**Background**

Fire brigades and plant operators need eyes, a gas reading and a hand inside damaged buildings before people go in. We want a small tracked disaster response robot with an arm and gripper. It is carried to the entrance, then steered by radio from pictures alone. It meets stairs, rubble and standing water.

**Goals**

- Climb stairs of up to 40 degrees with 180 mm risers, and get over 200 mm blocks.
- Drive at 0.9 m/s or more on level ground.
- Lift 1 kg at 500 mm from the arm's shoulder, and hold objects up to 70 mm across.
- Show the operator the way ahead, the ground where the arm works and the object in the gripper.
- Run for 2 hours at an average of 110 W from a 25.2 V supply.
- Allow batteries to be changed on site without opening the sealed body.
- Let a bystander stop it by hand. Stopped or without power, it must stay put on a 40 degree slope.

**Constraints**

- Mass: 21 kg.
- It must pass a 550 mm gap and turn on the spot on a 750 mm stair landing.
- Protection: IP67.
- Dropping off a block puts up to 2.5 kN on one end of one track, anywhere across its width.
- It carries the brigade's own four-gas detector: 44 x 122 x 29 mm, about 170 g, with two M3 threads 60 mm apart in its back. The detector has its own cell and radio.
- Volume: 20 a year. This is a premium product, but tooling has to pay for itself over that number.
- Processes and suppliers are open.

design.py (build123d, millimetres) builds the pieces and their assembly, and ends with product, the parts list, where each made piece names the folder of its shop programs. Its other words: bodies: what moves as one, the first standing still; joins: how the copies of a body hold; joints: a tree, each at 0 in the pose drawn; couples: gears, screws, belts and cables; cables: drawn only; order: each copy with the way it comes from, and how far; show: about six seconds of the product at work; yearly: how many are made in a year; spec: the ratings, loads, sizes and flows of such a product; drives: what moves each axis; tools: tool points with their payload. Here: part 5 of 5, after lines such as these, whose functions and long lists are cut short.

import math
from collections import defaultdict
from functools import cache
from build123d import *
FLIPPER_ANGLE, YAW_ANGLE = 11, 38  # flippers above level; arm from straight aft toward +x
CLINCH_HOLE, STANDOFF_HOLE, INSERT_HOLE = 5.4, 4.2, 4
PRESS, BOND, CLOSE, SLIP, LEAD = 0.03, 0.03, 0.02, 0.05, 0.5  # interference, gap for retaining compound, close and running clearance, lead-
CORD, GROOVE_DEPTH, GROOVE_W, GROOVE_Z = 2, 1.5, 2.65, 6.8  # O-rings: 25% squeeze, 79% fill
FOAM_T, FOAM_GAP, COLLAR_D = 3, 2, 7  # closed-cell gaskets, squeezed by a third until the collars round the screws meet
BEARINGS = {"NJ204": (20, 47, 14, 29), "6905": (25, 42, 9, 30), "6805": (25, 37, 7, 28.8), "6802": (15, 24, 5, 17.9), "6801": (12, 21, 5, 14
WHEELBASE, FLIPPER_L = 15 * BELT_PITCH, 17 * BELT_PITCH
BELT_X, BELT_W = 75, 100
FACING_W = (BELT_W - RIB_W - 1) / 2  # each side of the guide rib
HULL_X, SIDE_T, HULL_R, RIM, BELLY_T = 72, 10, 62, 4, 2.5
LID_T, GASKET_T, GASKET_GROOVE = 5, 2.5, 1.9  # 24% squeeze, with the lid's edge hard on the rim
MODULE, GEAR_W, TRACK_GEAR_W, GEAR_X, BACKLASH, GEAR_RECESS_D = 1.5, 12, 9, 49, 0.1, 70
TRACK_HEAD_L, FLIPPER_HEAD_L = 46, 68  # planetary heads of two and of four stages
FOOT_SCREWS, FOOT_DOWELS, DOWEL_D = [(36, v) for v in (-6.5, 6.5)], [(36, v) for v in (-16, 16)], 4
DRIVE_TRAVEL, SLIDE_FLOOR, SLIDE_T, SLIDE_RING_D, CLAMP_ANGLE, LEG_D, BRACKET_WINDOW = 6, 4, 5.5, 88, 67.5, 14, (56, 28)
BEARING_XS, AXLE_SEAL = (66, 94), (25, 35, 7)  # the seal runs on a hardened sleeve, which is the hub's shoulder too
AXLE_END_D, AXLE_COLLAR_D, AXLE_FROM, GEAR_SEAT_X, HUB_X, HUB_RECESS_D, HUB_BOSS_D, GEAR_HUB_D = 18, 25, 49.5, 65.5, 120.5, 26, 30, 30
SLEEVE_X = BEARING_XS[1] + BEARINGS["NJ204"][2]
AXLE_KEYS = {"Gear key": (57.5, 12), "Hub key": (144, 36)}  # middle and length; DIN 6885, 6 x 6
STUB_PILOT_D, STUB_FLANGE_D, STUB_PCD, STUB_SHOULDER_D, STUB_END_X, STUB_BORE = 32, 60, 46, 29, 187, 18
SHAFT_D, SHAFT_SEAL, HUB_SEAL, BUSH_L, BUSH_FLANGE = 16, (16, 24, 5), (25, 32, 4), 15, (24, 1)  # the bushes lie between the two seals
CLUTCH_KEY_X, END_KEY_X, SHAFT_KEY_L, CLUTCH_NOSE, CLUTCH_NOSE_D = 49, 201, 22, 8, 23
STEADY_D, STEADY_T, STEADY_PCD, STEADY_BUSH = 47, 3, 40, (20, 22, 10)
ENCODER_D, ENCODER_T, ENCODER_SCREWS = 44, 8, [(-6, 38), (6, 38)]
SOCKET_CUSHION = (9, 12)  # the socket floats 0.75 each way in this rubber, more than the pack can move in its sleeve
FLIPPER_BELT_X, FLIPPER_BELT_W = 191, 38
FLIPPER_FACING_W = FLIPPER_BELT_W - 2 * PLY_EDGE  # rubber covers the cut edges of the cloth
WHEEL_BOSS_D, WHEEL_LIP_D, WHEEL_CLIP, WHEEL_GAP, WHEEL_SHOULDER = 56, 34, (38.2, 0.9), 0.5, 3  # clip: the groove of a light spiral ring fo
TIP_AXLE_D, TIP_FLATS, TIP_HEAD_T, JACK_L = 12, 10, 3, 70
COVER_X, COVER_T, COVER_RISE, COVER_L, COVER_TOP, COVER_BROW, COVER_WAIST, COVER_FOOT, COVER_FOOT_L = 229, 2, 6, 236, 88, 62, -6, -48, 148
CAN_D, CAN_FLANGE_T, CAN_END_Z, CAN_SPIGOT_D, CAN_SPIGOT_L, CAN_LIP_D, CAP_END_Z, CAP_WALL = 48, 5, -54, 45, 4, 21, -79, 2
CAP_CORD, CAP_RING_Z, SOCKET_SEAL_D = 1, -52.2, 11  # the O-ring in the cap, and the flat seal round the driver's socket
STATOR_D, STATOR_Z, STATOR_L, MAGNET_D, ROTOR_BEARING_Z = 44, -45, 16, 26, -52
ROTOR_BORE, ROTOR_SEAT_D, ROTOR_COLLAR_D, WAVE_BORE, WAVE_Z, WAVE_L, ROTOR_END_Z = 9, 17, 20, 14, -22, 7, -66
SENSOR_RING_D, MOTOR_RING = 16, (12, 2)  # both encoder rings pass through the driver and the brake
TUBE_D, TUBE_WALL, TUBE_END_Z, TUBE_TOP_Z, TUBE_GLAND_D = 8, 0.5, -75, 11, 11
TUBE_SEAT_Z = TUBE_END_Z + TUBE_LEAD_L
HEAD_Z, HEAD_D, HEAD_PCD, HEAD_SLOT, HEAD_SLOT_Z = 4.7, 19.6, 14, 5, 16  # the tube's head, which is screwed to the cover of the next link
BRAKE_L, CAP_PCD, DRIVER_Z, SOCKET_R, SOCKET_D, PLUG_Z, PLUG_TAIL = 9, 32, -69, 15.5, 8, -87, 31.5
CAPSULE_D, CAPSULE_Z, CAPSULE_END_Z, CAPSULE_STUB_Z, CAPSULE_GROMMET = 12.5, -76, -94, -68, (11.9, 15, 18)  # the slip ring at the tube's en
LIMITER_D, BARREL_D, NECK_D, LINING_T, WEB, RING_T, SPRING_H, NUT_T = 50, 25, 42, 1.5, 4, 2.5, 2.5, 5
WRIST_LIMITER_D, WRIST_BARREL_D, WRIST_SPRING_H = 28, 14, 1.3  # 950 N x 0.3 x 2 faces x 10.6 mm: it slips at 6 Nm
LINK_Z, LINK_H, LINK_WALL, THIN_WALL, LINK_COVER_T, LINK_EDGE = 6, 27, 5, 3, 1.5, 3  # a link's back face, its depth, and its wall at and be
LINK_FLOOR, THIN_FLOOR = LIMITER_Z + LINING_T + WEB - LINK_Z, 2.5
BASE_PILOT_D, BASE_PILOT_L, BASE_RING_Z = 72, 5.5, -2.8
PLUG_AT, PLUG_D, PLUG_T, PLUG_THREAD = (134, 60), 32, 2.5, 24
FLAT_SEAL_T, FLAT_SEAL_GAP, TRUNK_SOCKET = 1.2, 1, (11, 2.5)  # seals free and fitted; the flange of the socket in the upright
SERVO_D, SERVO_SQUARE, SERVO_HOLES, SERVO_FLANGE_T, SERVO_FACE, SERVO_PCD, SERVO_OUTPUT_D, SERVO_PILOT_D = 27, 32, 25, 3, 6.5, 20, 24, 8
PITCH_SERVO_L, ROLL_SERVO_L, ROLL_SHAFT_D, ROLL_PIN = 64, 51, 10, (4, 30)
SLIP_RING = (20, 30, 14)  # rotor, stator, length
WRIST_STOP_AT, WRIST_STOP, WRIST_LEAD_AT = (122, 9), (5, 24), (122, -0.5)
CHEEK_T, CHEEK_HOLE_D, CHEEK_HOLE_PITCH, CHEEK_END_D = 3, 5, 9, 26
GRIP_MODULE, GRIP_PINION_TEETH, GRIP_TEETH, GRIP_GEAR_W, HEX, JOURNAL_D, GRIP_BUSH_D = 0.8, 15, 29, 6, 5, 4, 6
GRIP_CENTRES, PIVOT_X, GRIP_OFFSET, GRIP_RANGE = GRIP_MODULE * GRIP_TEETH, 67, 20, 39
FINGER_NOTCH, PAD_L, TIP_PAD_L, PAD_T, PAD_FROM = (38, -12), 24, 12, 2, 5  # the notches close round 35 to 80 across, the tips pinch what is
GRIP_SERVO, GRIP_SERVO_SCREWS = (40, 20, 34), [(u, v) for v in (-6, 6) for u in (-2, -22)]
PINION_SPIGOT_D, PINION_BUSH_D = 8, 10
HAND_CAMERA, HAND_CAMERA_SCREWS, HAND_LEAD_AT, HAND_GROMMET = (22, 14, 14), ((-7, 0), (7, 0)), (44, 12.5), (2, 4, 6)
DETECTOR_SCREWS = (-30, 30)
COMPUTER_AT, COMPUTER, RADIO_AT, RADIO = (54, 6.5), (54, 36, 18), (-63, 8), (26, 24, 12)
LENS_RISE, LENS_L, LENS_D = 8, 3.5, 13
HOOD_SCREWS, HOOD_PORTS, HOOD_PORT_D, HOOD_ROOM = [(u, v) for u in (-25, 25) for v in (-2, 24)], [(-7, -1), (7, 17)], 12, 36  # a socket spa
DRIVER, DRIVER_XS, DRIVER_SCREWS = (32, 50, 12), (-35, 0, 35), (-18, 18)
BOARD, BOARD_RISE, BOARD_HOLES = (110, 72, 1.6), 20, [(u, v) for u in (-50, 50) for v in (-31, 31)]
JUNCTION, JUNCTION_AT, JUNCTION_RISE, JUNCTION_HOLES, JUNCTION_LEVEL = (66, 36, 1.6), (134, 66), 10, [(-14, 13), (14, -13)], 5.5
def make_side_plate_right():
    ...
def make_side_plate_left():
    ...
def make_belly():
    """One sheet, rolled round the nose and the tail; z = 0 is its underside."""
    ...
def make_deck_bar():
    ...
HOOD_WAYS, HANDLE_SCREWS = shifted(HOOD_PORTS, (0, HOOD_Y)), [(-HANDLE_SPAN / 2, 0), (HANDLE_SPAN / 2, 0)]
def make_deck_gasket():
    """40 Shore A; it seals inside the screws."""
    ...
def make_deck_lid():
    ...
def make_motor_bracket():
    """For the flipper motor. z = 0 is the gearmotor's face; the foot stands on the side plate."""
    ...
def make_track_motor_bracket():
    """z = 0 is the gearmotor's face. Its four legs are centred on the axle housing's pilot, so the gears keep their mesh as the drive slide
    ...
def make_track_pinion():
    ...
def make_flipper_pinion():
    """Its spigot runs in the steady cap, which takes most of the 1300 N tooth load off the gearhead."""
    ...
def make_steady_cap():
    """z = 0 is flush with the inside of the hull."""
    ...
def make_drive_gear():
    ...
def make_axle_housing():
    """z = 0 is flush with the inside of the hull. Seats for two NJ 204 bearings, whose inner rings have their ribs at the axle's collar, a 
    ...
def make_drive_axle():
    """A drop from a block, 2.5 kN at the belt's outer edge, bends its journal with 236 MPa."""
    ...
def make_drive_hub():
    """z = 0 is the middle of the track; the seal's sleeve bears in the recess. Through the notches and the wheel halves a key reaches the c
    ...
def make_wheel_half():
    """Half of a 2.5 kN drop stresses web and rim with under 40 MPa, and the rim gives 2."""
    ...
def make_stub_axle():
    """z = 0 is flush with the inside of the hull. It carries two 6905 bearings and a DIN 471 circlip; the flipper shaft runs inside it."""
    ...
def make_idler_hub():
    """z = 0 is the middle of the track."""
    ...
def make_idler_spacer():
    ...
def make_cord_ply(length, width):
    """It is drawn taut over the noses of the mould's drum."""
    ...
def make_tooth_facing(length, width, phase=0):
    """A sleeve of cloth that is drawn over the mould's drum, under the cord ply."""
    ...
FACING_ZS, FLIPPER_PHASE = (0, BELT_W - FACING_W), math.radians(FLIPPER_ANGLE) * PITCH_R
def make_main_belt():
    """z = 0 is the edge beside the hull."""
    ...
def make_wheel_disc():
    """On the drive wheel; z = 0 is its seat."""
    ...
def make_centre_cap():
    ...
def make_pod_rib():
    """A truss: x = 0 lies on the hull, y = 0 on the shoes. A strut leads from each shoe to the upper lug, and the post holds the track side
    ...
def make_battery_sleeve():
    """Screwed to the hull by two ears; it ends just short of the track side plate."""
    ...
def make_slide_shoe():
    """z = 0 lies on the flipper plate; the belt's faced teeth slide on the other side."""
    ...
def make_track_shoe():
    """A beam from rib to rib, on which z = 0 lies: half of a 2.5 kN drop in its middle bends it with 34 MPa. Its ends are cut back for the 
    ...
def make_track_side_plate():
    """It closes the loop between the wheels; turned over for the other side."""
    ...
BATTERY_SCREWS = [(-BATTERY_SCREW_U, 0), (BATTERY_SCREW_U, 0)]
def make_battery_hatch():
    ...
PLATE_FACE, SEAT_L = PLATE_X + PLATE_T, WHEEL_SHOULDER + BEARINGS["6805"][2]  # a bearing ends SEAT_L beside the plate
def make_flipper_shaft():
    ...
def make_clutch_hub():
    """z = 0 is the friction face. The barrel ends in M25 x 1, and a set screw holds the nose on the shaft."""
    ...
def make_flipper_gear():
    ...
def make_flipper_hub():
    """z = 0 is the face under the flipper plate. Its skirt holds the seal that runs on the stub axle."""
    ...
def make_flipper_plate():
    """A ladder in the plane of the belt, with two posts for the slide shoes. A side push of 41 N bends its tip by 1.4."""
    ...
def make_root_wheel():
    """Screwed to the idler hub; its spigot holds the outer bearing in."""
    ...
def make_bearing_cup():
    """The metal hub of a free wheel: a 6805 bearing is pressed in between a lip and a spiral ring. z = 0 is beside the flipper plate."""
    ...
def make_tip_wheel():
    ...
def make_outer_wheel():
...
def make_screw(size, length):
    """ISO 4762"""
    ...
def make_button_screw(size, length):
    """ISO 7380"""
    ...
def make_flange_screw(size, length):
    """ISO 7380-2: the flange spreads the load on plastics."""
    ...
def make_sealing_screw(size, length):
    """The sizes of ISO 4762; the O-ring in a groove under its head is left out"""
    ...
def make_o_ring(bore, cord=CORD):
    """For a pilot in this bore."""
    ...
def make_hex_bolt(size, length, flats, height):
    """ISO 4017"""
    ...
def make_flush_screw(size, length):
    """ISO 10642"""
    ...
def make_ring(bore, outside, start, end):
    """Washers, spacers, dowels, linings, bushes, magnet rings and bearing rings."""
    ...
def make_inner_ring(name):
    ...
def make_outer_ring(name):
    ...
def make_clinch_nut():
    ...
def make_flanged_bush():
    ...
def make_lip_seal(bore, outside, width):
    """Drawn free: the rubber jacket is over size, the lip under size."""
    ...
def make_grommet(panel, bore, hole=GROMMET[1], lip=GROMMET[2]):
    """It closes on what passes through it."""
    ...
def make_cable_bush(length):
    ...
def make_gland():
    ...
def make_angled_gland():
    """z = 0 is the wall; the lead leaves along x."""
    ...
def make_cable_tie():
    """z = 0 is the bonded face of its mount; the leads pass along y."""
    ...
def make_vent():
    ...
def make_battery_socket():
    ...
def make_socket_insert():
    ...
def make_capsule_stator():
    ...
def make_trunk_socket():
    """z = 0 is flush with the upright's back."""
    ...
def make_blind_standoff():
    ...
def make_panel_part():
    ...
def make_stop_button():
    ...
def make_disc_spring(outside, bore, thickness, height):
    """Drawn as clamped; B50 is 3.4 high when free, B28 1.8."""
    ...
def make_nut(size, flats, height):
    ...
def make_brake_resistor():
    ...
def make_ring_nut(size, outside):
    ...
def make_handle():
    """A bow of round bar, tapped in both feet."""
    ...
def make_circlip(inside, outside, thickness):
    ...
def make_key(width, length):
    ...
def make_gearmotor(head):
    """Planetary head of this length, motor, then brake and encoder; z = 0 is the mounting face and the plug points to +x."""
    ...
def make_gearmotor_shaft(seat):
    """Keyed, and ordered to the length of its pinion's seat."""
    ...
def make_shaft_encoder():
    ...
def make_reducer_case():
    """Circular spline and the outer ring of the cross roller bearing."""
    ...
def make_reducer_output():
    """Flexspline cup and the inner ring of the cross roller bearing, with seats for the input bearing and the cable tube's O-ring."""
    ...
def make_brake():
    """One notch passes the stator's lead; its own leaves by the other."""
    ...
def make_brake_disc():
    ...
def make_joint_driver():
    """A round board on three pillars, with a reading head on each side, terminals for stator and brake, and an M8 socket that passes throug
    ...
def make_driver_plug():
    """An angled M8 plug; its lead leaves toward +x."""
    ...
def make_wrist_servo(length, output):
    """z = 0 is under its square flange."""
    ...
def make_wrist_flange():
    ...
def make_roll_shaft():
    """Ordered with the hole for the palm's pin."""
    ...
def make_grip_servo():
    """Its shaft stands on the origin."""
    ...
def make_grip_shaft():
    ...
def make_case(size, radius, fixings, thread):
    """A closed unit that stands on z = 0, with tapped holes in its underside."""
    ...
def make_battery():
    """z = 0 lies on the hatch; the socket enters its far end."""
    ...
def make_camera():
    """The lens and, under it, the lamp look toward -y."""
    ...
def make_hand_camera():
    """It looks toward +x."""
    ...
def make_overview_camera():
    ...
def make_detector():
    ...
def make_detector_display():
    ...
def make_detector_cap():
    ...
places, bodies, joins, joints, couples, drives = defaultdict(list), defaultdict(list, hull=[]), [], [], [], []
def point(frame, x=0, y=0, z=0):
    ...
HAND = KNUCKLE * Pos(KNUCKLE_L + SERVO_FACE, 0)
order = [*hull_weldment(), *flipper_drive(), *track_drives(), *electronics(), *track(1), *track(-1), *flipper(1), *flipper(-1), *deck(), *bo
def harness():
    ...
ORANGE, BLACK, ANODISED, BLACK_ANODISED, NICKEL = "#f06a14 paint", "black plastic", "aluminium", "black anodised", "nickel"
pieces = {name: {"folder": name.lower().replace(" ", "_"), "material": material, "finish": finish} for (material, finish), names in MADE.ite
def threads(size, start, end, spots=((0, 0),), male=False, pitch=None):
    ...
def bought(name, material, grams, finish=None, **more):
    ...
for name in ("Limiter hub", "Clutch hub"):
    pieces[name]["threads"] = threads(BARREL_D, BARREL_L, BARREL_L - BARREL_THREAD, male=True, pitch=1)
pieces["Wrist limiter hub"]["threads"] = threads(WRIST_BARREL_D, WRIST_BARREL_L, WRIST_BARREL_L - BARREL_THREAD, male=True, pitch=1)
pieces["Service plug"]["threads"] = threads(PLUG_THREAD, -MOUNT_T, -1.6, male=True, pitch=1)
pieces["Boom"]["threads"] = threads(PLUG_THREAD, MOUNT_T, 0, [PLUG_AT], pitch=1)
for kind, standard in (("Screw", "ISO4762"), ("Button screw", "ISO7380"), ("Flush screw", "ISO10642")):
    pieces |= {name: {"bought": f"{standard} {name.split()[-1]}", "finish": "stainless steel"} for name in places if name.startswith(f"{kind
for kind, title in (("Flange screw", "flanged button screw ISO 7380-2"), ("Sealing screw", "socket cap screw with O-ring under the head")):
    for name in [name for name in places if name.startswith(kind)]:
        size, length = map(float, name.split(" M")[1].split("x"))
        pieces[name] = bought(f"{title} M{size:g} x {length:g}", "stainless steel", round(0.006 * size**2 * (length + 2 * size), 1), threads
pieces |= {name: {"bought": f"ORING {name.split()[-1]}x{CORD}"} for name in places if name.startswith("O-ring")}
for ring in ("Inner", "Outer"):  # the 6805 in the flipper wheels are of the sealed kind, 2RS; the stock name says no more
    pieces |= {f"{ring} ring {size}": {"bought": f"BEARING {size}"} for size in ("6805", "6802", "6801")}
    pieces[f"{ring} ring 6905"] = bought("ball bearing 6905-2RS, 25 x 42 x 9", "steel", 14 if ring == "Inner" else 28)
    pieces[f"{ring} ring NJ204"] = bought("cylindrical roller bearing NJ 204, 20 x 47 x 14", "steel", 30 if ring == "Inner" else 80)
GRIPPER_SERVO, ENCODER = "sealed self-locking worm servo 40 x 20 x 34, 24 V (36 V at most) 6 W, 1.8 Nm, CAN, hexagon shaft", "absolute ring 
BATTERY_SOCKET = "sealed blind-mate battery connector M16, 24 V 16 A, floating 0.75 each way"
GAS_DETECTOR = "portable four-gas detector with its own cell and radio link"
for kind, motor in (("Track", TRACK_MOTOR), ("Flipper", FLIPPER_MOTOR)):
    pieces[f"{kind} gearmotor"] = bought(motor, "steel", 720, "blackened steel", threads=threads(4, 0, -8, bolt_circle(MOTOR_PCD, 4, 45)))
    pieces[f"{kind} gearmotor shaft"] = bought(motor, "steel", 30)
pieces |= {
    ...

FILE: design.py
    "Handle": bought("aluminium bow handle 96 x 35, tapped M5", "aluminium", 30, BLACK_ANODISED, threads=threads(5, 0, 12, HANDLE_SCREWS)),
    "Gripper servo": bought(GRIPPER_SERVO, "aluminium", 72, BLACK, threads=threads(3, 0, 6, GRIP_SERVO_SCREWS)),
    "Gripper servo shaft": bought(GRIPPER_SERVO, "steel", 3),
    "Shaft encoder": bought(ENCODER, "aluminium", 28, BLACK, threads=threads(3, 0, -ENCODER_T, ENCODER_SCREWS)),
    "Shaft encoder ring": bought(ENCODER, "steel", 12),
    "Motor driver": bought("servo driver module 12 to 48 V, 10 A, 20 A peak, CAN, with enable input and brake output", "aluminium", 40, "blue plastic", threads=threads(3, 0, 6, [(0, v) for v in DRIVER_SCREWS])),
    "Battery": bought("sealed lithium battery 25.2 V 5 Ah, 7 x 21700, with protection and thermistor", "ABS", 640, BLACK, threads=threads(4, 0, 8, BATTERY_SCREWS)),
    "Battery socket": bought(BATTERY_SOCKET, "brass", 13, BLACK, threads=threads(16, 0, -SIDE_T, male=True)),
    "Socket cushion": bought(BATTERY_SOCKET, "silicone", 1, "black rubber"),
    "Socket insert": bought(BATTERY_SOCKET, "PA6", 11, BLACK),
    "Computer": bought("embedded computer module 12 V 6 W, with video inputs and inertial sensor", "aluminium", 70, threads=threads(3, 0, 6, [(-20, 0), (20, 0)])),
    "Radio": bought("radio module 2.4 GHz with chip antennas, 5 V 2 W", "aluminium", 15, threads=threads(3, 0, 6, [(-8, 0), (8, 0)])),
    "Camera": bought("wide-angle camera with LED lamp, 5 V 2 W", "aluminium", 30, BLACK, threads=threads(3, 0, 6, [(-5, 0), (5, 0)])),
    "Overview camera": bought("sealed wide-angle dome camera 9 to 36 V, 1 W, with its own radio link", "PC", 35, BLACK, threads=threads(3, 0, 6, [(0, -10), (0, 10)])),
    "Gas detector": bought(GAS_DETECTOR, "ABS", 150, "#8a1c30 plastic", threads=threads(3, 0, 6, [(0, v) for v in DETECTOR_SCREWS])),
    "Detector display": bought(GAS_DETECTOR, "PC", 3, BLACK),
    "Detector filter cap": bought(GAS_DETECTOR, "ABS", 15, BLACK),
    "Stop button": bought("sealed latching stop switch 16 mm, IP67, 24 V 3 A, normally closed", "PA6", 15, "red plastic", threads=threads(16, 0, -14, male=True, pitch=1)),
    "Stop button nut": bought("panel nut M16 x 1", "brass", 2.8, threads=threads(16, 0, 3, pitch=1)),
    "Stop button seal": bought("flat panel seal 16 x 21 x 1.2", "rubber NBR", 0.2, "black rubber"),
    "Lens hood": bought("self-adhesive foam ring 10 x 13 x 3", "foam", 0.1, "black rubber"),
    "Main switch": bought("sealed latching push switch 12 mm, 24 V 5 A", "PA6", 6, BLACK, threads=threads(HOOD_PORT_D, 0, -8, male=True, pitch=0.75)),
    "Charging socket": bought("sealed charging socket 12 mm with cap, 30 V 3 A", "PA6", 6, BLACK, threads=threads(HOOD_PORT_D, 0, -8, male=True, pitch=0.75)),
    "Panel nut": bought("panel nut M12 x 0.75", "brass", 1, threads=threads(HOOD_PORT_D, 0, 2, pitch=0.75)),
    "Gland": {"bought": "GLAND M12", "finish": BLACK},
    "Angled gland": bought("90 degree cable gland M12 x 1.5, IP68, for cables of 3 to 6.5", "PA6", 6, BLACK, threads=threads(12, 0, -8, male=True)),
    "Cable tie": bought("releasable cable tie 4.8 wide, on an adhesive mount 19 x 19", "PA6", 1.5, BLACK),
    "Vent": bought("membrane vent plug M12 x 1.5", "PA6", 2, BLACK, threads=threads(12, 0, -6, male=True)),
    "Grommet": bought("sealing grommet, bore 11.9, for a 15 mm hole in a 2 mm wall", "rubber", 0.6, "black rubber"),
    "Cover grommet": bought("sealing grommet for a 3 mm cable, for a 7 mm hole in a 1.5 mm wall", "rubber", 0.3, "black rubber"),
    "Trunk grommet": bought("sealing grommet for a 4 mm cable, for a 7 mm hole in a 1.5 mm wall", "rubber", 0.3, "black rubber"),
    "Hand grommet": bought("grommet for a 2 mm cable, for a 4 mm hole in a 3 mm wall", "rubber", 0.1, "black rubber"),
    "Socket seal": bought("flat panel seal 8 x 11 x 1.2", "rubber NBR", 0.1, "black rubber"),
    "Plug seal": bought("flat seal 24 x 32 x 1.2", "rubber NBR", 0.5, "black rubber"),
    "Cap O-ring": {"bought": f"ORING 43.5x{CAP_CORD}"},
    "Short cable bush": bought("nylon cable bush 4.5 x 7 x 5", "PA6", 0.2, BLACK),
    "Long cable bush": bought("nylon cable bush 4.5 x 7 x 8", "PA6", 0.3, BLACK),
    "Gland nut": bought("lock nut M12 x 1.5", "PA6", 0.6, BLACK, threads=threads(12, 0, 4)),
    "Cable seal": bought("single cable seal 4 x 7.8 x 5", "silicone", 0.3, "black rubber"),
    "Lead seal": bought("single cable seal 3 x 7.8 x 5", "silicone", 0.2, "black rubber"),
    "Main cord ply": bought("endless aramid cord ply 972 x 99 x 0.6", "fabric", 55, "black rubber"),
    "Flipper cord ply": bought("endless aramid cord ply 1044 x 37 x 0.6", "fabric", 20, "black rubber"),
    "Main tooth facing": bought("endless sleeve of PTFE-treated nylon 66 stretch cloth, 46 x 0.3", "fabric", 18, "black rubber"),
    "Flipper tooth facing": bought("endless sleeve of PTFE-treated nylon 66 stretch cloth, 36 x 0.3", "fabric", 15, "black rubber"),
    "Steady bush": bought("PTFE composite bush 20 x 22 x 10", "bronze", 5),
    "Axle seal": bought("shaft seal with dust lip DIN 3760 AS 25 x 35 x 7", "rubber NBR", 5, "black rubber"),
    "Seal sleeve": bought("hardened and ground inner ring 20 x 25 x 12.5, 60 HRC", "stainless steel", 17),
    "Hub seal": bought("sealing ring 25 x 32 x 4", "rubber NBR", 1.5, "black rubber"),
    "Shaft seal": bought("shaft seal DIN 3760 16 x 24 x 5", "rubber NBR", 2, "black rubber"),
    "Bush": bought("PTFE composite bush 16 x 18 x 15", "bronze", 6),
    "Flanged bush": bought("PTFE composite flanged bush 16 x 18 x 16", "bronze", 8),
    "Finger bush": bought("sintered bronze bush 4 x 6 x 3", "bronze", 0.4),
    "Pinion bush": bought("sintered bronze bush 8 x 10 x 3", "bronze", 0.6),
    "Circlip 47": bought("circlip DIN 472 47 x 1.75", "spring steel", 6, "blackened steel", flexible=True),
    "Spiral ring": bought("light spiral retaining ring without lugs for a 37 bore, 0.8 thick", "spring steel", 1.7, "stainless steel", flexible=True),
    "Circlip 25": bought("circlip DIN 471 25 x 1.2", "spring steel", 2, "blackened steel", flexible=True),
    "Gear key": bought("parallel key DIN 6885 A 6 x 6 x 12", "steel", 3),
    "Hub key": bought("parallel key DIN 6885 A 6 x 6 x 36", "steel", 10),
    "Shaft key": bought("parallel key DIN 6885 A 5 x 5 x 22", "steel", 4),
    "Friction lining": bought("friction washer 50 x 25.5 x 1.5", "phenolic laminate", 4, "brown plastic"),
    "Disc spring": bought("disc spring DIN 2093 B50, 50 x 25.4 x 2", "spring steel", 23, "blackened steel"),
    "Ring nut": bought("self-locking ring nut M25 x 1 for a pin key", "steel", 24, threads=threads(BARREL_D, 0, NUT_T, pitch=1)),
    "Wrist friction lining": bought("friction washer 28 x 14.2 x 1.5", "phenolic laminate", 1.2, "brown plastic"),
    "Wrist disc spring": bought("disc spring DIN 2093 B28, 28 x 14.2 x 1", "spring steel", 3.6, "blackened steel"),
    "Wrist ring nut": bought("self-locking ring nut M14 x 1 for a pin key", "steel", 10, threads=threads(WRIST_BARREL_D, 0, NUT_T, pitch=1)),
    "End washer": bought("washer 6.4 x 24 x 2", "steel", 7),
    "Cover spacer": bought("spacer 4.5 x 8 x 22", "aluminium", 2),
    "Jack bolt": {"bought": f"ISO4017 M6x{JACK_L}", "finish": "stainless steel"},
    "Dowel": {"bought": "ISO2338 4x20"},
    "Hub dowel": {"bought": "ISO2338 4x10"},
    "Turret dowel": {"bought": "ISO2338 4x12"},
    "Stop pin": {"bought": "ISO2338 5x24"},
    "Palm pin": {"bought": "ISO2338 4x30"},
    "Nut M4": {"bought": "ISO4032 M4", "finish": "stainless steel"},
    "Set screw": {"bought": "ISO4026 M4x4"},
    "Clinch nut": {"bought": "CLINCH M4"},
    "Board standoff": {"bought": f"STANDOFF M3x{BOARD_RISE}"},
    "Junction standoff": bought(f"blind self-clinching standoff M3 x {JUNCTION_RISE}", "stainless steel", 0.8, threads=threads(3, JUNCTION_RISE, 3.5)),
    "Insert": {"bought": "INSERT M3x6"},
}

if __name__ == "__main__":
    assembly = Compound(children=[
        *[place * make_belly() for place in places["Belly"]],  # Belly
        *[place * make_side_plate_right() for place in places["Side plate right"]],  # Side plate right
        *[place * make_side_plate_left() for place in places["Side plate left"]],  # Side plate left
        *[place * make_deck_bar() for place in places["Deck bar"]],  # Deck bar
        *[place * make_clutch_hub() for place in places["Clutch hub"]],  # Clutch hub
        *[place * make_flipper_gear() for place in places["Flipper gear"]],  # Flipper gear
        *[place * make_pressure_ring() for place in places["Pressure ring"]],  # Pressure ring
        *[place * make_flipper_shaft() for place in places["Flipper shaft"]],  # Flipper shaft
        *[place * make_motor_bracket() for place in places["Motor bracket"]],  # Motor bracket
        *[place * make_track_motor_bracket() for place in places["Track motor bracket"]],  # Track motor bracket
        *[place * make_steady_cap() for place in places["Steady cap"]],  # Steady cap
        *[place * make_flipper_pinion() for place in places["Flipper pinion"]],  # Flipper pinion
        *[place * make_track_pinion() for place in places["Track pinion"]],  # Track pinion
        *[place * make_drive_axle() for place in places["Drive axle"]],  # Drive axle
        *[place * make_axle_housing() for place in places["Axle housing"]],  # Axle housing
        *[place * make_drive_gear() for place in places["Drive gear"]],  # Drive gear
        *[place * make_tray() for place in places["Tray"]],  # Tray
        *[place * make_power_board() for place in places["Power board"]],  # Power board
        *[place * make_stub_axle() for place in places["Stub axle"]],  # Stub axle
        *[place * make_pod_rib() for place in places["Pod rib"]],  # Pod rib
        *[place * make_slide_shoe() for place in places["Slide shoe"]],  # Slide shoe
        *[place * make_bearing_cup() for place in places["Bearing cup"]],  # Bearing cup
        *[place * make_drive_hub() for place in places["Drive hub"]],  # Drive hub
        *[place * make_wheel_half() for place in places["Wheel half"]],  # Wheel half
        *[place * make_idler_hub() for place in places["Idler hub"]],  # Idler hub
        *[place * make_idler_spacer() for place in places["Idler spacer"]],  # Idler spacer
        *[place * make_main_belt() for place in places["Main belt"]],  # Main belt
        *[place * make_track_side_plate() for place in places["Track side plate"]],  # Track side plate
        *[place * make_battery_hatch() for place in places["Battery hatch"]],  # Battery hatch
        *[place * make_wheel_disc() for place in places["Wheel disc"]],  # Wheel disc
        *[place * make_centre_cap() for place in places["Centre cap"]],  # Centre cap
        *[place * make_root_wheel() for place in places["Root wheel"]],  # Root wheel
        *[place * make_flipper_hub() for place in places["Flipper hub"]],  # Flipper hub
        *[place * make_tip_wheel() for place in places["Tip wheel"]],  # Tip wheel
        *[place * make_tip_axle() for place in places["Tip axle"]],  # Tip axle
        *[place * make_tip_spacer() for place in places["Tip spacer"]],  # Tip spacer
        *[place * make_flipper_belt() for place in places["Flipper belt"]],  # Flipper belt
        *[place * make_flipper_plate() for place in places["Flipper plate"]],  # Flipper plate
        *[place * make_flipper_cover() for place in places["Flipper cover"]],  # Flipper cover
        *[place * make_switch_hood() for place in places["Switch hood"]],  # Switch hood
        *[place * make_deck_lid() for place in places["Deck lid"]],  # Deck lid
        *[place * make_stand() for place in places["Stand"]],  # Stand
        *[place * make_hood_gasket() for place in places["Hood gasket"]],  # Hood gasket
        *[place * make_arm_base() for place in places["Arm base"]],  # Arm base
        *[place * make_cable_tube() for place in places["Cable tube"]],  # Cable tube
        *[place * make_rotor_shaft() for place in places["Rotor shaft"]],  # Rotor shaft
        *[place * make_motor_housing() for place in places["Motor housing"]],  # Motor housing
        *[place * make_motor_cap() for place in places["Motor cap"]],  # Motor cap
        *[place * make_limiter_hub() for place in places["Limiter hub"]],  # Limiter hub
        *[place * make_deck_gasket() for place in places["Deck gasket"]],  # Deck gasket
        *[place * make_turret() for place in places["Turret"]],  # Turret
        *[place * make_turret_lid() for place in places["Turret lid"]],  # Turret lid
        *[place * make_upright() for place in places["Upright"]],  # Upright
        *[place * make_boom() for place in places["Boom"]],  # Boom
        *[place * make_boom_cover() for place in places["Boom cover"]],  # Boom cover
        *[place * make_boom_gasket() for place in places["Boom gasket"]],  # Boom gasket
        *[place * make_junction_board() for place in places["Junction board"]],  # Junction board
        *[place * make_service_plug() for place in places["Service plug"]],  # Service plug
        *[place * make_detector_holder() for place in places["Detector holder"]],  # Detector holder
        *[place * make_knuckle() for place in places["Knuckle"]],  # Knuckle
        *[place * make_forearm() for place in places["Forearm"]],  # Forearm
        *[place * make_forearm_cover() for place in places["Forearm cover"]],  # Forearm cover
        *[place * make_palm() for place in places["Palm"]],  # Palm
        *[place * make_servo_cheek() for place in places["Servo cheek"]],  # Servo cheek
        *[place * make_camera_bracket() for place in places["Camera bracket"]],  # Camera bracket
        *[place * make_gripper_pinion() for place in places["Gripper pinion"]],  # Gripper pinion
        *[place * make_finger_shaft() for place in places["Finger shaft"]],  # Finger shaft
        *[place * make_finger() for place in places["Finger"]],  # Finger
        *[place * make_finger_gear() for place in places["Finger gear"]],  # Finger gear
        *[place * make_finger_pad() for place in places["Finger pad"]],  # Finger pad
        *[place * make_perforated_cheek() for place in places["Perforated cheek"]],  # Perforated cheek
        *[place * make_sensor_box() for place in places["Sensor box"]],  # Sensor box
        *[place * make_window() for place in places["Window"]],  # Window
        *[place * make_heat_spreader() for place in places["Heat spreader"]],  # Heat spreader
        *[place * make_sensor_lid() for place in places["Sensor lid"]],  # Sensor lid
        *[place * make_sensor_gasket() for place in places["Sensor gasket"]],  # Sensor gasket
        *[place * make_perforated_bracket() for place in places["Perforated bracket"]],  # Perforated bracket
        *[place * make_track_shoe() for place in places["Track shoe"]],  # Track shoe
        *[place * make_battery_sleeve() for place in places["Battery sleeve"]],  # Battery sleeve
        *[place * make_outer_wheel() for place in places["Outer wheel"]],  # Outer wheel
        *[place * make_tube_head() for place in places["Tube head"]],  # Tube head
        *[place * make_long_tube_head() for place in places["Long tube head"]],  # Long tube head
        *[place * make_wrist_limiter_hub() for place in places["Wrist limiter hub"]],  # Wrist limiter hub
        *[place * make_wrist_pressure_ring() for place in places["Wrist pressure ring"]],  # Wrist pressure ring
        *[place * make_elbow_cap() for place in places["Elbow cap"]],  # Elbow cap
        *[place * make_tip_pad() for place in places["Tip pad"]],  # Tip pad
        *[place * make_tray_shim() for place in places["Tray shim"]],  # Tray shim
        *[place * make_ring(25.5, LIMITER_D, 0, LINING_T) for place in places["Friction lining"]],  # Friction lining
        *[place * make_disc_spring(LIMITER_D, 25.4, 2, SPRING_H) for place in places["Disc spring"]],  # Disc spring
        *[place * make_ring_nut(BARREL_D, 38) for place in places["Ring nut"]],  # Ring nut
        *[place * make_shaft_encoder() for place in places["Shaft encoder"]],  # Shaft encoder
        *[place * make_ring(SHAFT_D, 24, -ENCODER_T, -1) for place in places["Shaft encoder ring"]],  # Shaft encoder ring
        *[place * make_key(5, SHAFT_KEY_L) for place in places["Shaft key"]],  # Shaft key
        *[place * make_ring(0, 4, -4, 0) for place in places["Set screw"]],  # Set screw
        *[place * make_gearmotor(FLIPPER_HEAD_L) for place in places["Flipper gearmotor"]],  # Flipper gearmotor
        *[place * make_gearmotor_shaft(GEAR_W) for place in places["Flipper gearmotor shaft"]],  # Flipper gearmotor shaft
        *[place * make_ring(0, DOWEL_D, 0, 20) for place in places["Dowel"]],  # Dowel
        *[place * make_ring(STEADY_BUSH[0], STEADY_BUSH[1] + 1.5 * PRESS, 0, STEADY_BUSH[2]) for place in places["Steady bush"]],  # Steady bush
        *[place * make_o_ring(STUB_PILOT_D) for place in places["O-ring 29"]],  # O-ring 29
        *[place * make_gearmotor(TRACK_HEAD_L) for place in places["Track gearmotor"]],  # Track gearmotor
        *[place * make_gearmotor_shaft(TRACK_GEAR_W) for place in places["Track gearmotor shaft"]],  # Track gearmotor shaft
        *[place * make_inner_ring("NJ204") for place in places["Inner ring NJ204"]],  # Inner ring NJ204
        *[place * make_outer_ring("NJ204") for place in places["Outer ring NJ204"]],  # Outer ring NJ204
        *[place * make_key(6, AXLE_KEYS["Gear key"][1]) for place in places["Gear key"]],  # Gear key
        *[place * make_key(6, AXLE_KEYS["Hub key"][1]) for place in places["Hub key"]],  # Hub key
        *[place * make_o_ring(SLIDE_RING_D + 2 * GROOVE_DEPTH) for place in places["O-ring 88"]],  # O-ring 88
        *[place * make_o_ring(CAN_SPIGOT_D, CAP_CORD) for place in places["Cap O-ring"]],  # Cap O-ring
        *[place * make_circlip(42, 49.5, 1.75) for place in places["Circlip 47"]],  # Circlip 47
        *[place * make_lip_seal(*AXLE_SEAL) for place in places["Axle seal"]],  # Axle seal
        *[place * make_ring(6.4, 24, 0, 2) for place in places["End washer"]],  # End washer
        *[place * make_ring(3, STANDOFF_HOLE, 0, BOARD_RISE) for place in places["Board standoff"]],  # Board standoff
        *[place * make_clinch_nut() for place in places["Clinch nut"]],  # Clinch nut
        *[place * make_case(DRIVER, 2, tuple((0, v) for v in DRIVER_SCREWS), 3) for place in places["Motor driver"]],  # Motor driver
        *[place * make_battery_socket() for place in places["Battery socket"]],  # Battery socket
        *[place * make_ring(*SOCKET_CUSHION, -SIDE_T, 3) for place in places["Socket cushion"]],  # Socket cushion
        *[place * make_socket_insert() for place in places["Socket insert"]],  # Socket insert
        *[place * make_ring(SHAFT_D, STUB_BORE + 1.5 * PRESS, 0, BUSH_L) for place in places["Bush"]],  # Bush
        *[place * make_lip_seal(*SHAFT_SEAL) for place in places["Shaft seal"]],  # Shaft seal
        *[place * make_flanged_bush() for place in places["Flanged bush"]],  # Flanged bush
        *[place * make_inner_ring("6905") for place in places["Inner ring 6905"]],  # Inner ring 6905
        *[place * make_outer_ring("6905") for place in places["Outer ring 6905"]],  # Outer ring 6905
        *[place * make_circlip(23.9, 29, 1.2) for place in places["Circlip 25"]],  # Circlip 25
        *[place * make_cord_ply(WHEELBASE, BELT_W) for place in places["Main cord ply"]],  # Main cord ply
        *[place * make_tooth_facing(WHEELBASE, FACING_W) for place in places["Main tooth facing"]],  # Main tooth facing
        *[place * make_battery() for place in places["Battery"]],  # Battery
        *[place * make_cord_ply(FLIPPER_L, FLIPPER_BELT_W) for place in places["Flipper cord ply"]],  # Flipper cord ply
        *[place * make_tooth_facing(FLIPPER_L, FLIPPER_FACING_W, FLIPPER_PHASE) for place in places["Flipper tooth facing"]],  # Flipper tooth facing
        *[place * make_ring(4.5, 8, 0, COVER_X + COVER_RISE - PLATE_FACE) for place in places["Cover spacer"]],  # Cover spacer
        *[place * make_ring(3, INSERT_HOLE, -6, 0) for place in places["Insert"]],  # Insert
        *[place * make_panel_part() for place in places["Charging socket"]],  # Charging socket
        *[place * make_panel_part() for place in places["Main switch"]],  # Main switch
        *[place * make_nut(HOOD_PORT_D, 14, 2) for place in places["Panel nut"]],  # Panel nut
        *[place * make_gland() for place in places["Gland"]],  # Gland
        *[place * make_cable_bush(LID_T) for place in places["Short cable bush"]],  # Short cable bush
        *[place * make_angled_gland() for place in places["Angled gland"]],  # Angled gland
        *[place * make_cable_tie() for place in places["Cable tie"]],  # Cable tie
        *[place * make_vent() for place in places["Vent"]],  # Vent
        *[place * make_o_ring(BASE_PILOT_D) for place in places["O-ring 69"]],  # O-ring 69
        *[place * make_reducer_case() for place in places["Reducer case"]],  # Reducer case
        *[place * make_reducer_output() for place in places["Reducer output"]],  # Reducer output
        *[place * make_ring(WAVE_BORE, 38.6, WAVE_Z, WAVE_Z + WAVE_L) for place in places["Wave generator"]],  # Wave generator
        *[place * make_ring(4, 7.8, 0, HEAD_SLOT_Z - TUBE_TOP_Z) for place in places["Cable seal"]],  # Cable seal
        *[place * make_ring(ROTOR_SEAT_D, MAGNET_D, STATOR_Z + 1, STATOR_Z + STATOR_L) for place in places["Rotor"]],  # Rotor
        *[place * make_inner_ring("6802") for place in places["Inner ring 6802"]],  # Inner ring 6802
        *[place * make_outer_ring("6802") for place in places["Outer ring 6802"]],  # Outer ring 6802
        *[place * make_ring(MAGNET_D + 0.6, STATOR_D - SLIP, STATOR_Z, STATOR_Z + STATOR_L) for place in places["Stator"]],  # Stator
        *[place * make_brake() for place in places["Brake"]],  # Brake
        *[place * make_brake_disc() for place in places["Brake disc"]],  # Brake disc
        *[place * make_ring(MOTOR_RING[0], SENSOR_RING_D, ROTOR_END_Z, ROTOR_END_Z + MOTOR_RING[1]) for place in places["Motor encoder ring"]],  # Motor encoder ring
        *[place * make_joint_driver() for place in places["Joint driver"]],  # Joint driver
        *[place * make_ring(TUBE_D + SLIP, SENSOR_RING_D, TUBE_SEAT_Z, TUBE_SEAT_Z + 2.5) for place in places["Output encoder ring"]],  # Output encoder ring
        *[place * make_grommet(CAP_WALL, *CAPSULE_GROMMET) for place in places["Grommet"]],  # Grommet
        *[place * make_capsule_stator() for place in places["Capsule stator"]],  # Capsule stator
        *[place * make_ring(0, TUBE_D - 2 * TUBE_WALL - BOND, CAPSULE_END_Z + 3.1, CAPSULE_STUB_Z) for place in places["Capsule rotor"]],  # Capsule rotor
        *[place * make_ring(SOCKET_D, SOCKET_SEAL_D, 0, FLAT_SEAL_T) for place in places["Socket seal"]],  # Socket seal
        *[place * make_cable_bush(LINK_FLOOR) for place in places["Long cable bush"]],  # Long cable bush
        *[place * make_blind_standoff() for place in places["Junction standoff"]],  # Junction standoff
        *[place * make_overview_camera() for place in places["Overview camera"]],  # Overview camera
        *[place * make_detector() for place in places["Gas detector"]],  # Gas detector
        *[place * make_detector_display() for place in places["Detector display"]],  # Detector display

        *[place * make_detector_cap() for place in places["Detector filter cap"]],  # Detector filter cap
        *[place * make_wrist_servo(PITCH_SERVO_L, SERVO_OUTPUT_D) for place in places["Wrist servo"]],  # Wrist servo
        *[place * make_wrist_flange() for place in places["Wrist servo flange"]],  # Wrist servo flange
        *[place * make_ring(JOURNAL_D, GRIP_BUSH_D + PRESS, 0, CHEEK_T) for place in places["Finger bush"]],  # Finger bush
        *[place * make_ring(PINION_SPIGOT_D, PINION_BUSH_D + PRESS, 0, CHEEK_T) for place in places["Pinion bush"]],  # Pinion bush
        *[place * make_grip_servo() for place in places["Gripper servo"]],  # Gripper servo
        *[place * make_grip_shaft() for place in places["Gripper servo shaft"]],  # Gripper servo shaft
        *[place * make_camera() for place in places["Camera"]],  # Camera
        *[place * make_case(COMPUTER, 2, ((-20, 0), (20, 0)), 3) for place in places["Computer"]],  # Computer
        *[place * make_case(RADIO, 2, ((-8, 0), (8, 0)), 3) for place in places["Radio"]],  # Radio
        *[place * make_stop_button() for place in places["Stop button"]],  # Stop button
        *[place * make_nut(16, 19, 3) for place in places["Stop button nut"]],  # Stop button nut
        *[place * make_nut(12, 15, 4) for place in places["Gland nut"]],  # Gland nut
        *[place * make_grommet(LINK_COVER_T, 3) for place in places["Cover grommet"]],  # Cover grommet
        *[place * make_grommet(LINK_COVER_T, 4) for place in places["Trunk grommet"]],  # Trunk grommet
        *[place * make_grommet(CHEEK_T, *HAND_GROMMET) for place in places["Hand grommet"]],  # Hand grommet
        *[place * make_ring(PLUG_THREAD, PLUG_D, 0, FLAT_SEAL_T) for place in places["Plug seal"]],  # Plug seal
        *[place * make_wrist_servo(ROLL_SERVO_L, ROLL_SHAFT_D) for place in places["Roll servo"]],  # Roll servo
        *[place * make_roll_shaft() for place in places["Roll servo shaft"]],  # Roll servo shaft
        *[place * make_ring(SLIP_RING[0] + 0.1, SLIP_RING[1], 0, SLIP_RING[2]) for place in places["Slip ring stator"]],  # Slip ring stator
        *[place * make_ring(ROLL_SHAFT_D, SLIP_RING[0], 0.3, SLIP_RING[2]) for place in places["Slip ring rotor"]],  # Slip ring rotor
        *[place * make_hand_camera() for place in places["Hand camera"]],  # Hand camera
        *[place * make_driver_plug() for place in places["Driver plug"]],  # Driver plug
        *[place * make_driver_plug() for place in places["Trunk plug"]],  # Trunk plug
        *[place * make_trunk_socket() for place in places["Trunk socket"]],  # Trunk socket
        *[place * make_nut(SOCKET_D, 11, 3) for place in places["Trunk socket nut"]],  # Trunk socket nut
        *[place * make_nut(4, 7, 3.2) for place in places["Nut M4"]],  # Nut M4
        *[place * make_brake_resistor() for place in places["Brake resistor"]],  # Brake resistor
        *[place * make_handle() for place in places["Handle"]],  # Handle
        *[place * make_ring(16, 21, 0, FLAT_SEAL_T) for place in places["Stop button seal"]],  # Stop button seal
        *[place * make_ring(10, LENS_D, 0, FOAM_T) for place in places["Lens hood"]],  # Lens hood
        *[place * make_ring(3, 7.8, -LID_T, 0) for place in places["Lead seal"]],  # Lead seal
        *[place * make_ring(BEARINGS["NJ204"][0], AXLE_SEAL[0], 0, HUB_X - SLEEVE_X) for place in places["Seal sleeve"]],  # Seal sleeve
        *[place * make_lip_seal(*HUB_SEAL) for place in places["Hub seal"]],  # Hub seal
        *[place * make_inner_ring("6805") for place in places["Inner ring 6805"]],  # Inner ring 6805
        *[place * make_outer_ring("6805") for place in places["Outer ring 6805"]],  # Outer ring 6805
        *[place * make_inner_ring("6801") for place in places["Inner ring 6801"]],  # Inner ring 6801
        *[place * make_outer_ring("6801") for place in places["Outer ring 6801"]],  # Outer ring 6801
        *[place * make_circlip(33.2, WHEEL_CLIP[0], 0.8) for place in places["Spiral ring"]],  # Spiral ring
        *[place * make_o_ring(TUBE_GLAND_D) for place in places["O-ring 8"]],  # O-ring 8
        *[place * make_ring(14.2, WRIST_LIMITER_D, 0, LINING_T) for place in places["Wrist friction lining"]],  # Wrist friction lining
        *[place * make_disc_spring(WRIST_LIMITER_D, 14.2, 1, WRIST_SPRING_H) for place in places["Wrist disc spring"]],  # Wrist disc spring
        *[place * make_ring_nut(WRIST_BARREL_D, 24) for place in places["Wrist ring nut"]],  # Wrist ring nut
        *[place * make_hex_bolt(6, JACK_L, 10, 4) for place in places["Jack bolt"]],  # Jack bolt
        *[place * make_ring(0, DOWEL_D, 0, 10) for place in places["Hub dowel"]],  # Hub dowel
        *[place * make_ring(0, DOWEL_D, 0, 12) for place in places["Turret dowel"]],  # Turret dowel
        *[place * make_ring(0, WRIST_STOP[0], 0, WRIST_STOP[1]) for place in places["Stop pin"]],  # Stop pin
        *[place * make_ring(0, ROLL_PIN[0], 0, ROLL_PIN[1]) for place in places["Palm pin"]],  # Palm pin
        *[place * make_button_screw(2.5, 5) for place in places["Button screw M2.5x5"]],  # Button screw M2.5x5
        *[place * make_button_screw(2.5, 6) for place in places["Button screw M2.5x6"]],  # Button screw M2.5x6
        *[place * make_button_screw(2.5, 8) for place in places["Button screw M2.5x8"]],  # Button screw M2.5x8
        *[place * make_button_screw(3, 6) for place in places["Button screw M3x6"]],  # Button screw M3x6
        *[place * make_button_screw(3, 8) for place in places["Button screw M3x8"]],  # Button screw M3x8
        *[place * make_button_screw(3, 10) for place in places["Button screw M3x10"]],  # Button screw M3x10
        *[place * make_button_screw(4, 8) for place in places["Button screw M4x8"]],  # Button screw M4x8
        *[place * make_button_screw(4, 12) for place in places["Button screw M4x12"]],  # Button screw M4x12
        *[place * make_button_screw(6, 16) for place in places["Button screw M6x16"]],  # Button screw M6x16
        *[place * make_flange_screw(4, 12) for place in places["Flange screw M4x12"]],  # Flange screw M4x12
        *[place * make_flange_screw(4, 30) for place in places["Flange screw M4x30"]],  # Flange screw M4x30
        *[place * make_flange_screw(5, 10) for place in places["Flange screw M5x10"]],  # Flange screw M5x10
        *[place * make_flush_screw(3, 8) for place in places["Flush screw M3x8"]],  # Flush screw M3x8
        *[place * make_flush_screw(4, 12) for place in places["Flush screw M4x12"]],  # Flush screw M4x12
        *[place * make_flush_screw(5, 18) for place in places["Flush screw M5x18"]],  # Flush screw M5x18
        *[place * make_screw(2.5, 8) for place in places["Screw M2.5x8"]],  # Screw M2.5x8
        *[place * make_screw(3, 8) for place in places["Screw M3x8"]],  # Screw M3x8
        *[place * make_screw(3, 20) for place in places["Screw M3x20"]],  # Screw M3x20
        *[place * make_screw(3, 35) for place in places["Screw M3x35"]],  # Screw M3x35
        *[place * make_screw(4, 10) for place in places["Screw M4x10"]],  # Screw M4x10
        *[place * make_screw(4, 12) for place in places["Screw M4x12"]],  # Screw M4x12
        *[place * make_screw(4, 16) for place in places["Screw M4x16"]],  # Screw M4x16
        *[place * make_screw(5, 14) for place in places["Screw M5x14"]],  # Screw M5x14
        *[place * make_screw(5, 16) for place in places["Screw M5x16"]],  # Screw M5x16
        *[place * make_sealing_screw(2.5, 30) for place in places["Sealing screw M2.5x30"]],  # Sealing screw M2.5x30
        *[place * make_sealing_screw(3, 10) for place in places["Sealing screw M3x10"]],  # Sealing screw M3x10
        *[place * make_sealing_screw(3, 12) for place in places["Sealing screw M3x12"]],  # Sealing screw M3x12
        *[place * make_sealing_screw(3, 25) for place in places["Sealing screw M3x25"]],  # Sealing screw M3x25
        *[place * make_sealing_screw(4, 12) for place in places["Sealing screw M4x12"]],  # Sealing screw M4x12
        *[place * make_sealing_screw(5, 14) for place in places["Sealing screw M5x14"]],  # Sealing screw M5x14
        *[place * make_sealing_screw(5, 20) for place in places["Sealing screw M5x20"]],  # Sealing screw M5x20
    ])

# Rails. Two packs, 25.2 V each, feed the power board through the battery sockets, each by a 15 A fuse and an ideal diode, so that neither feeds the other or an empty socket.
#   The charging socket feeds each pack through a 3 A fuse and a diode. Its lead has a Micro-Fit plug, the main switch's a JST XH and the stop button's a JST PH, so none fits another's header.
#   Motor rail, 21 A with all drives at rated load: two 30 A relays in series, whose coils both run through the stop button. The first charges the rail through 10 ohm, the second bridges that.
#   The controller reads the stop loop, both packs and the rail, and starts only if the rail was dead. A latch holds the stop until the operator resets it.
#   The latch also drops the enable line of the track and flipper drivers, so that their brakes close while the motors still feed the rail.
#   A chopper switches the brake resistor on at 32.2 V and off at 31.1: it takes 380 W, against the tracks' 290 W at peak torque and 120 W down 45 degrees. All on the rail bears 36 V or more.
#   Branch fuses: 10 A each track, 5 A flipper, 5 A trunk, 2 A yaw; on the junction board 2 A each for shoulder, elbow and wrist, 0.5 A for the camera. A track driver draws 9 A at most.
#   Logic rail, behind a 2 A fuse and the main switch: 12 V 2 A for the relays, the computer and the shaft encoder; 3.3 V for the controller and CAN, which ends in 120 ohm on each board.
#   At 15% charge the controller only warns; it parks the flippers upright, clear of the hatches, when the operator asks for it on level ground. Flat packs are revived through the charging socket.
#   The controller blocks the poses in which the arm would strike the robot.
# Each track gearmotor and the flipper gearmotor: its own driver on the tray, one cable for phases, brake and encoder; one for supply, enable and CAN from the board.
# Yaw, shoulder and elbow: the leads of stator and brake end on the driver under the module's cap, which also holds both encoder heads. The yaw's lead comes from the power board.
#   The trunk (motor rail 4 A, CAN) runs through the slip rings of yaw and shoulder to the junction board, which feeds shoulder, elbow, overview camera and wrist.
#   It parts at M8 plugs under the yaw module, in the upright and behind the shoulder module, so deck, turret and boom are wired and closed each on its own.
#   The wrist's lead passes the elbow's slip ring and is coiled round the wrist servo: no cable is twisted. Leads are threaded with their contacts crimped on, and get their housings afterwards.
# Wrist, hand roll and gripper have their own drivers. The wrist servo passes supply and CAN on to the roll servo and the slip ring, and that feeds the gripper servo and the hand camera.
# Sensor box: the stop button's cable runs up the stand, the green one carries 12 V and CAN to the computer; the computer feeds the camera, lamp and radio with 5 V.
# A link that a limiter clamps is listed in the body of its hub
#   It slips under a knock. The absolute encoders of flippers, yaw, shoulder and elbow turn with the link and read that; the wrist is zeroed again against its pin.
product = {
    "name": "Tracked disaster response robot",
    "yearly": 20,
    "pieces": pieces,
    "bodies": dict(bodies),
    "joins": joins,
    "joints": joints,
    "couples": couples,
    "drives": drives,
    "tools": [{"on": "Palm-1", "at": point(HAND, PIVOT_X + FINGER_NOTCH[0]), "payload_kg": 1}],
    "cables": harness(),
    "order": order,
    "show": [
        {"move": {"track right": 360, "track left": 360, "flippers": 60}, "seconds": 1.5},
        {"move": {"flippers": -11, "yaw": YAW_ANGLE, "elbow": 100, "shoulder": -25, "wrist": -20, "gripper": GRIP_RANGE}, "seconds": 2},
        {"move": {"hand roll": 90, "gripper": 5}, "seconds": 1},
        {"move": {"shoulder": 40, "elbow": 130, "wrist": -70, "yaw": -30, "hand roll": 180, "flippers": 45, "track right": 0, "track left": 0}, "seconds": 2},
    ],
    # IP67 holds for the hull, the packs, the sensor box, the joint modules and the junction board's bay; the links' other hollows hold only jacketed leads and sealed plugs
    "spec": {"grams": 21000, "volts": 25.2, "watts": 110, "run_hours": 2, "ip": 67},
}
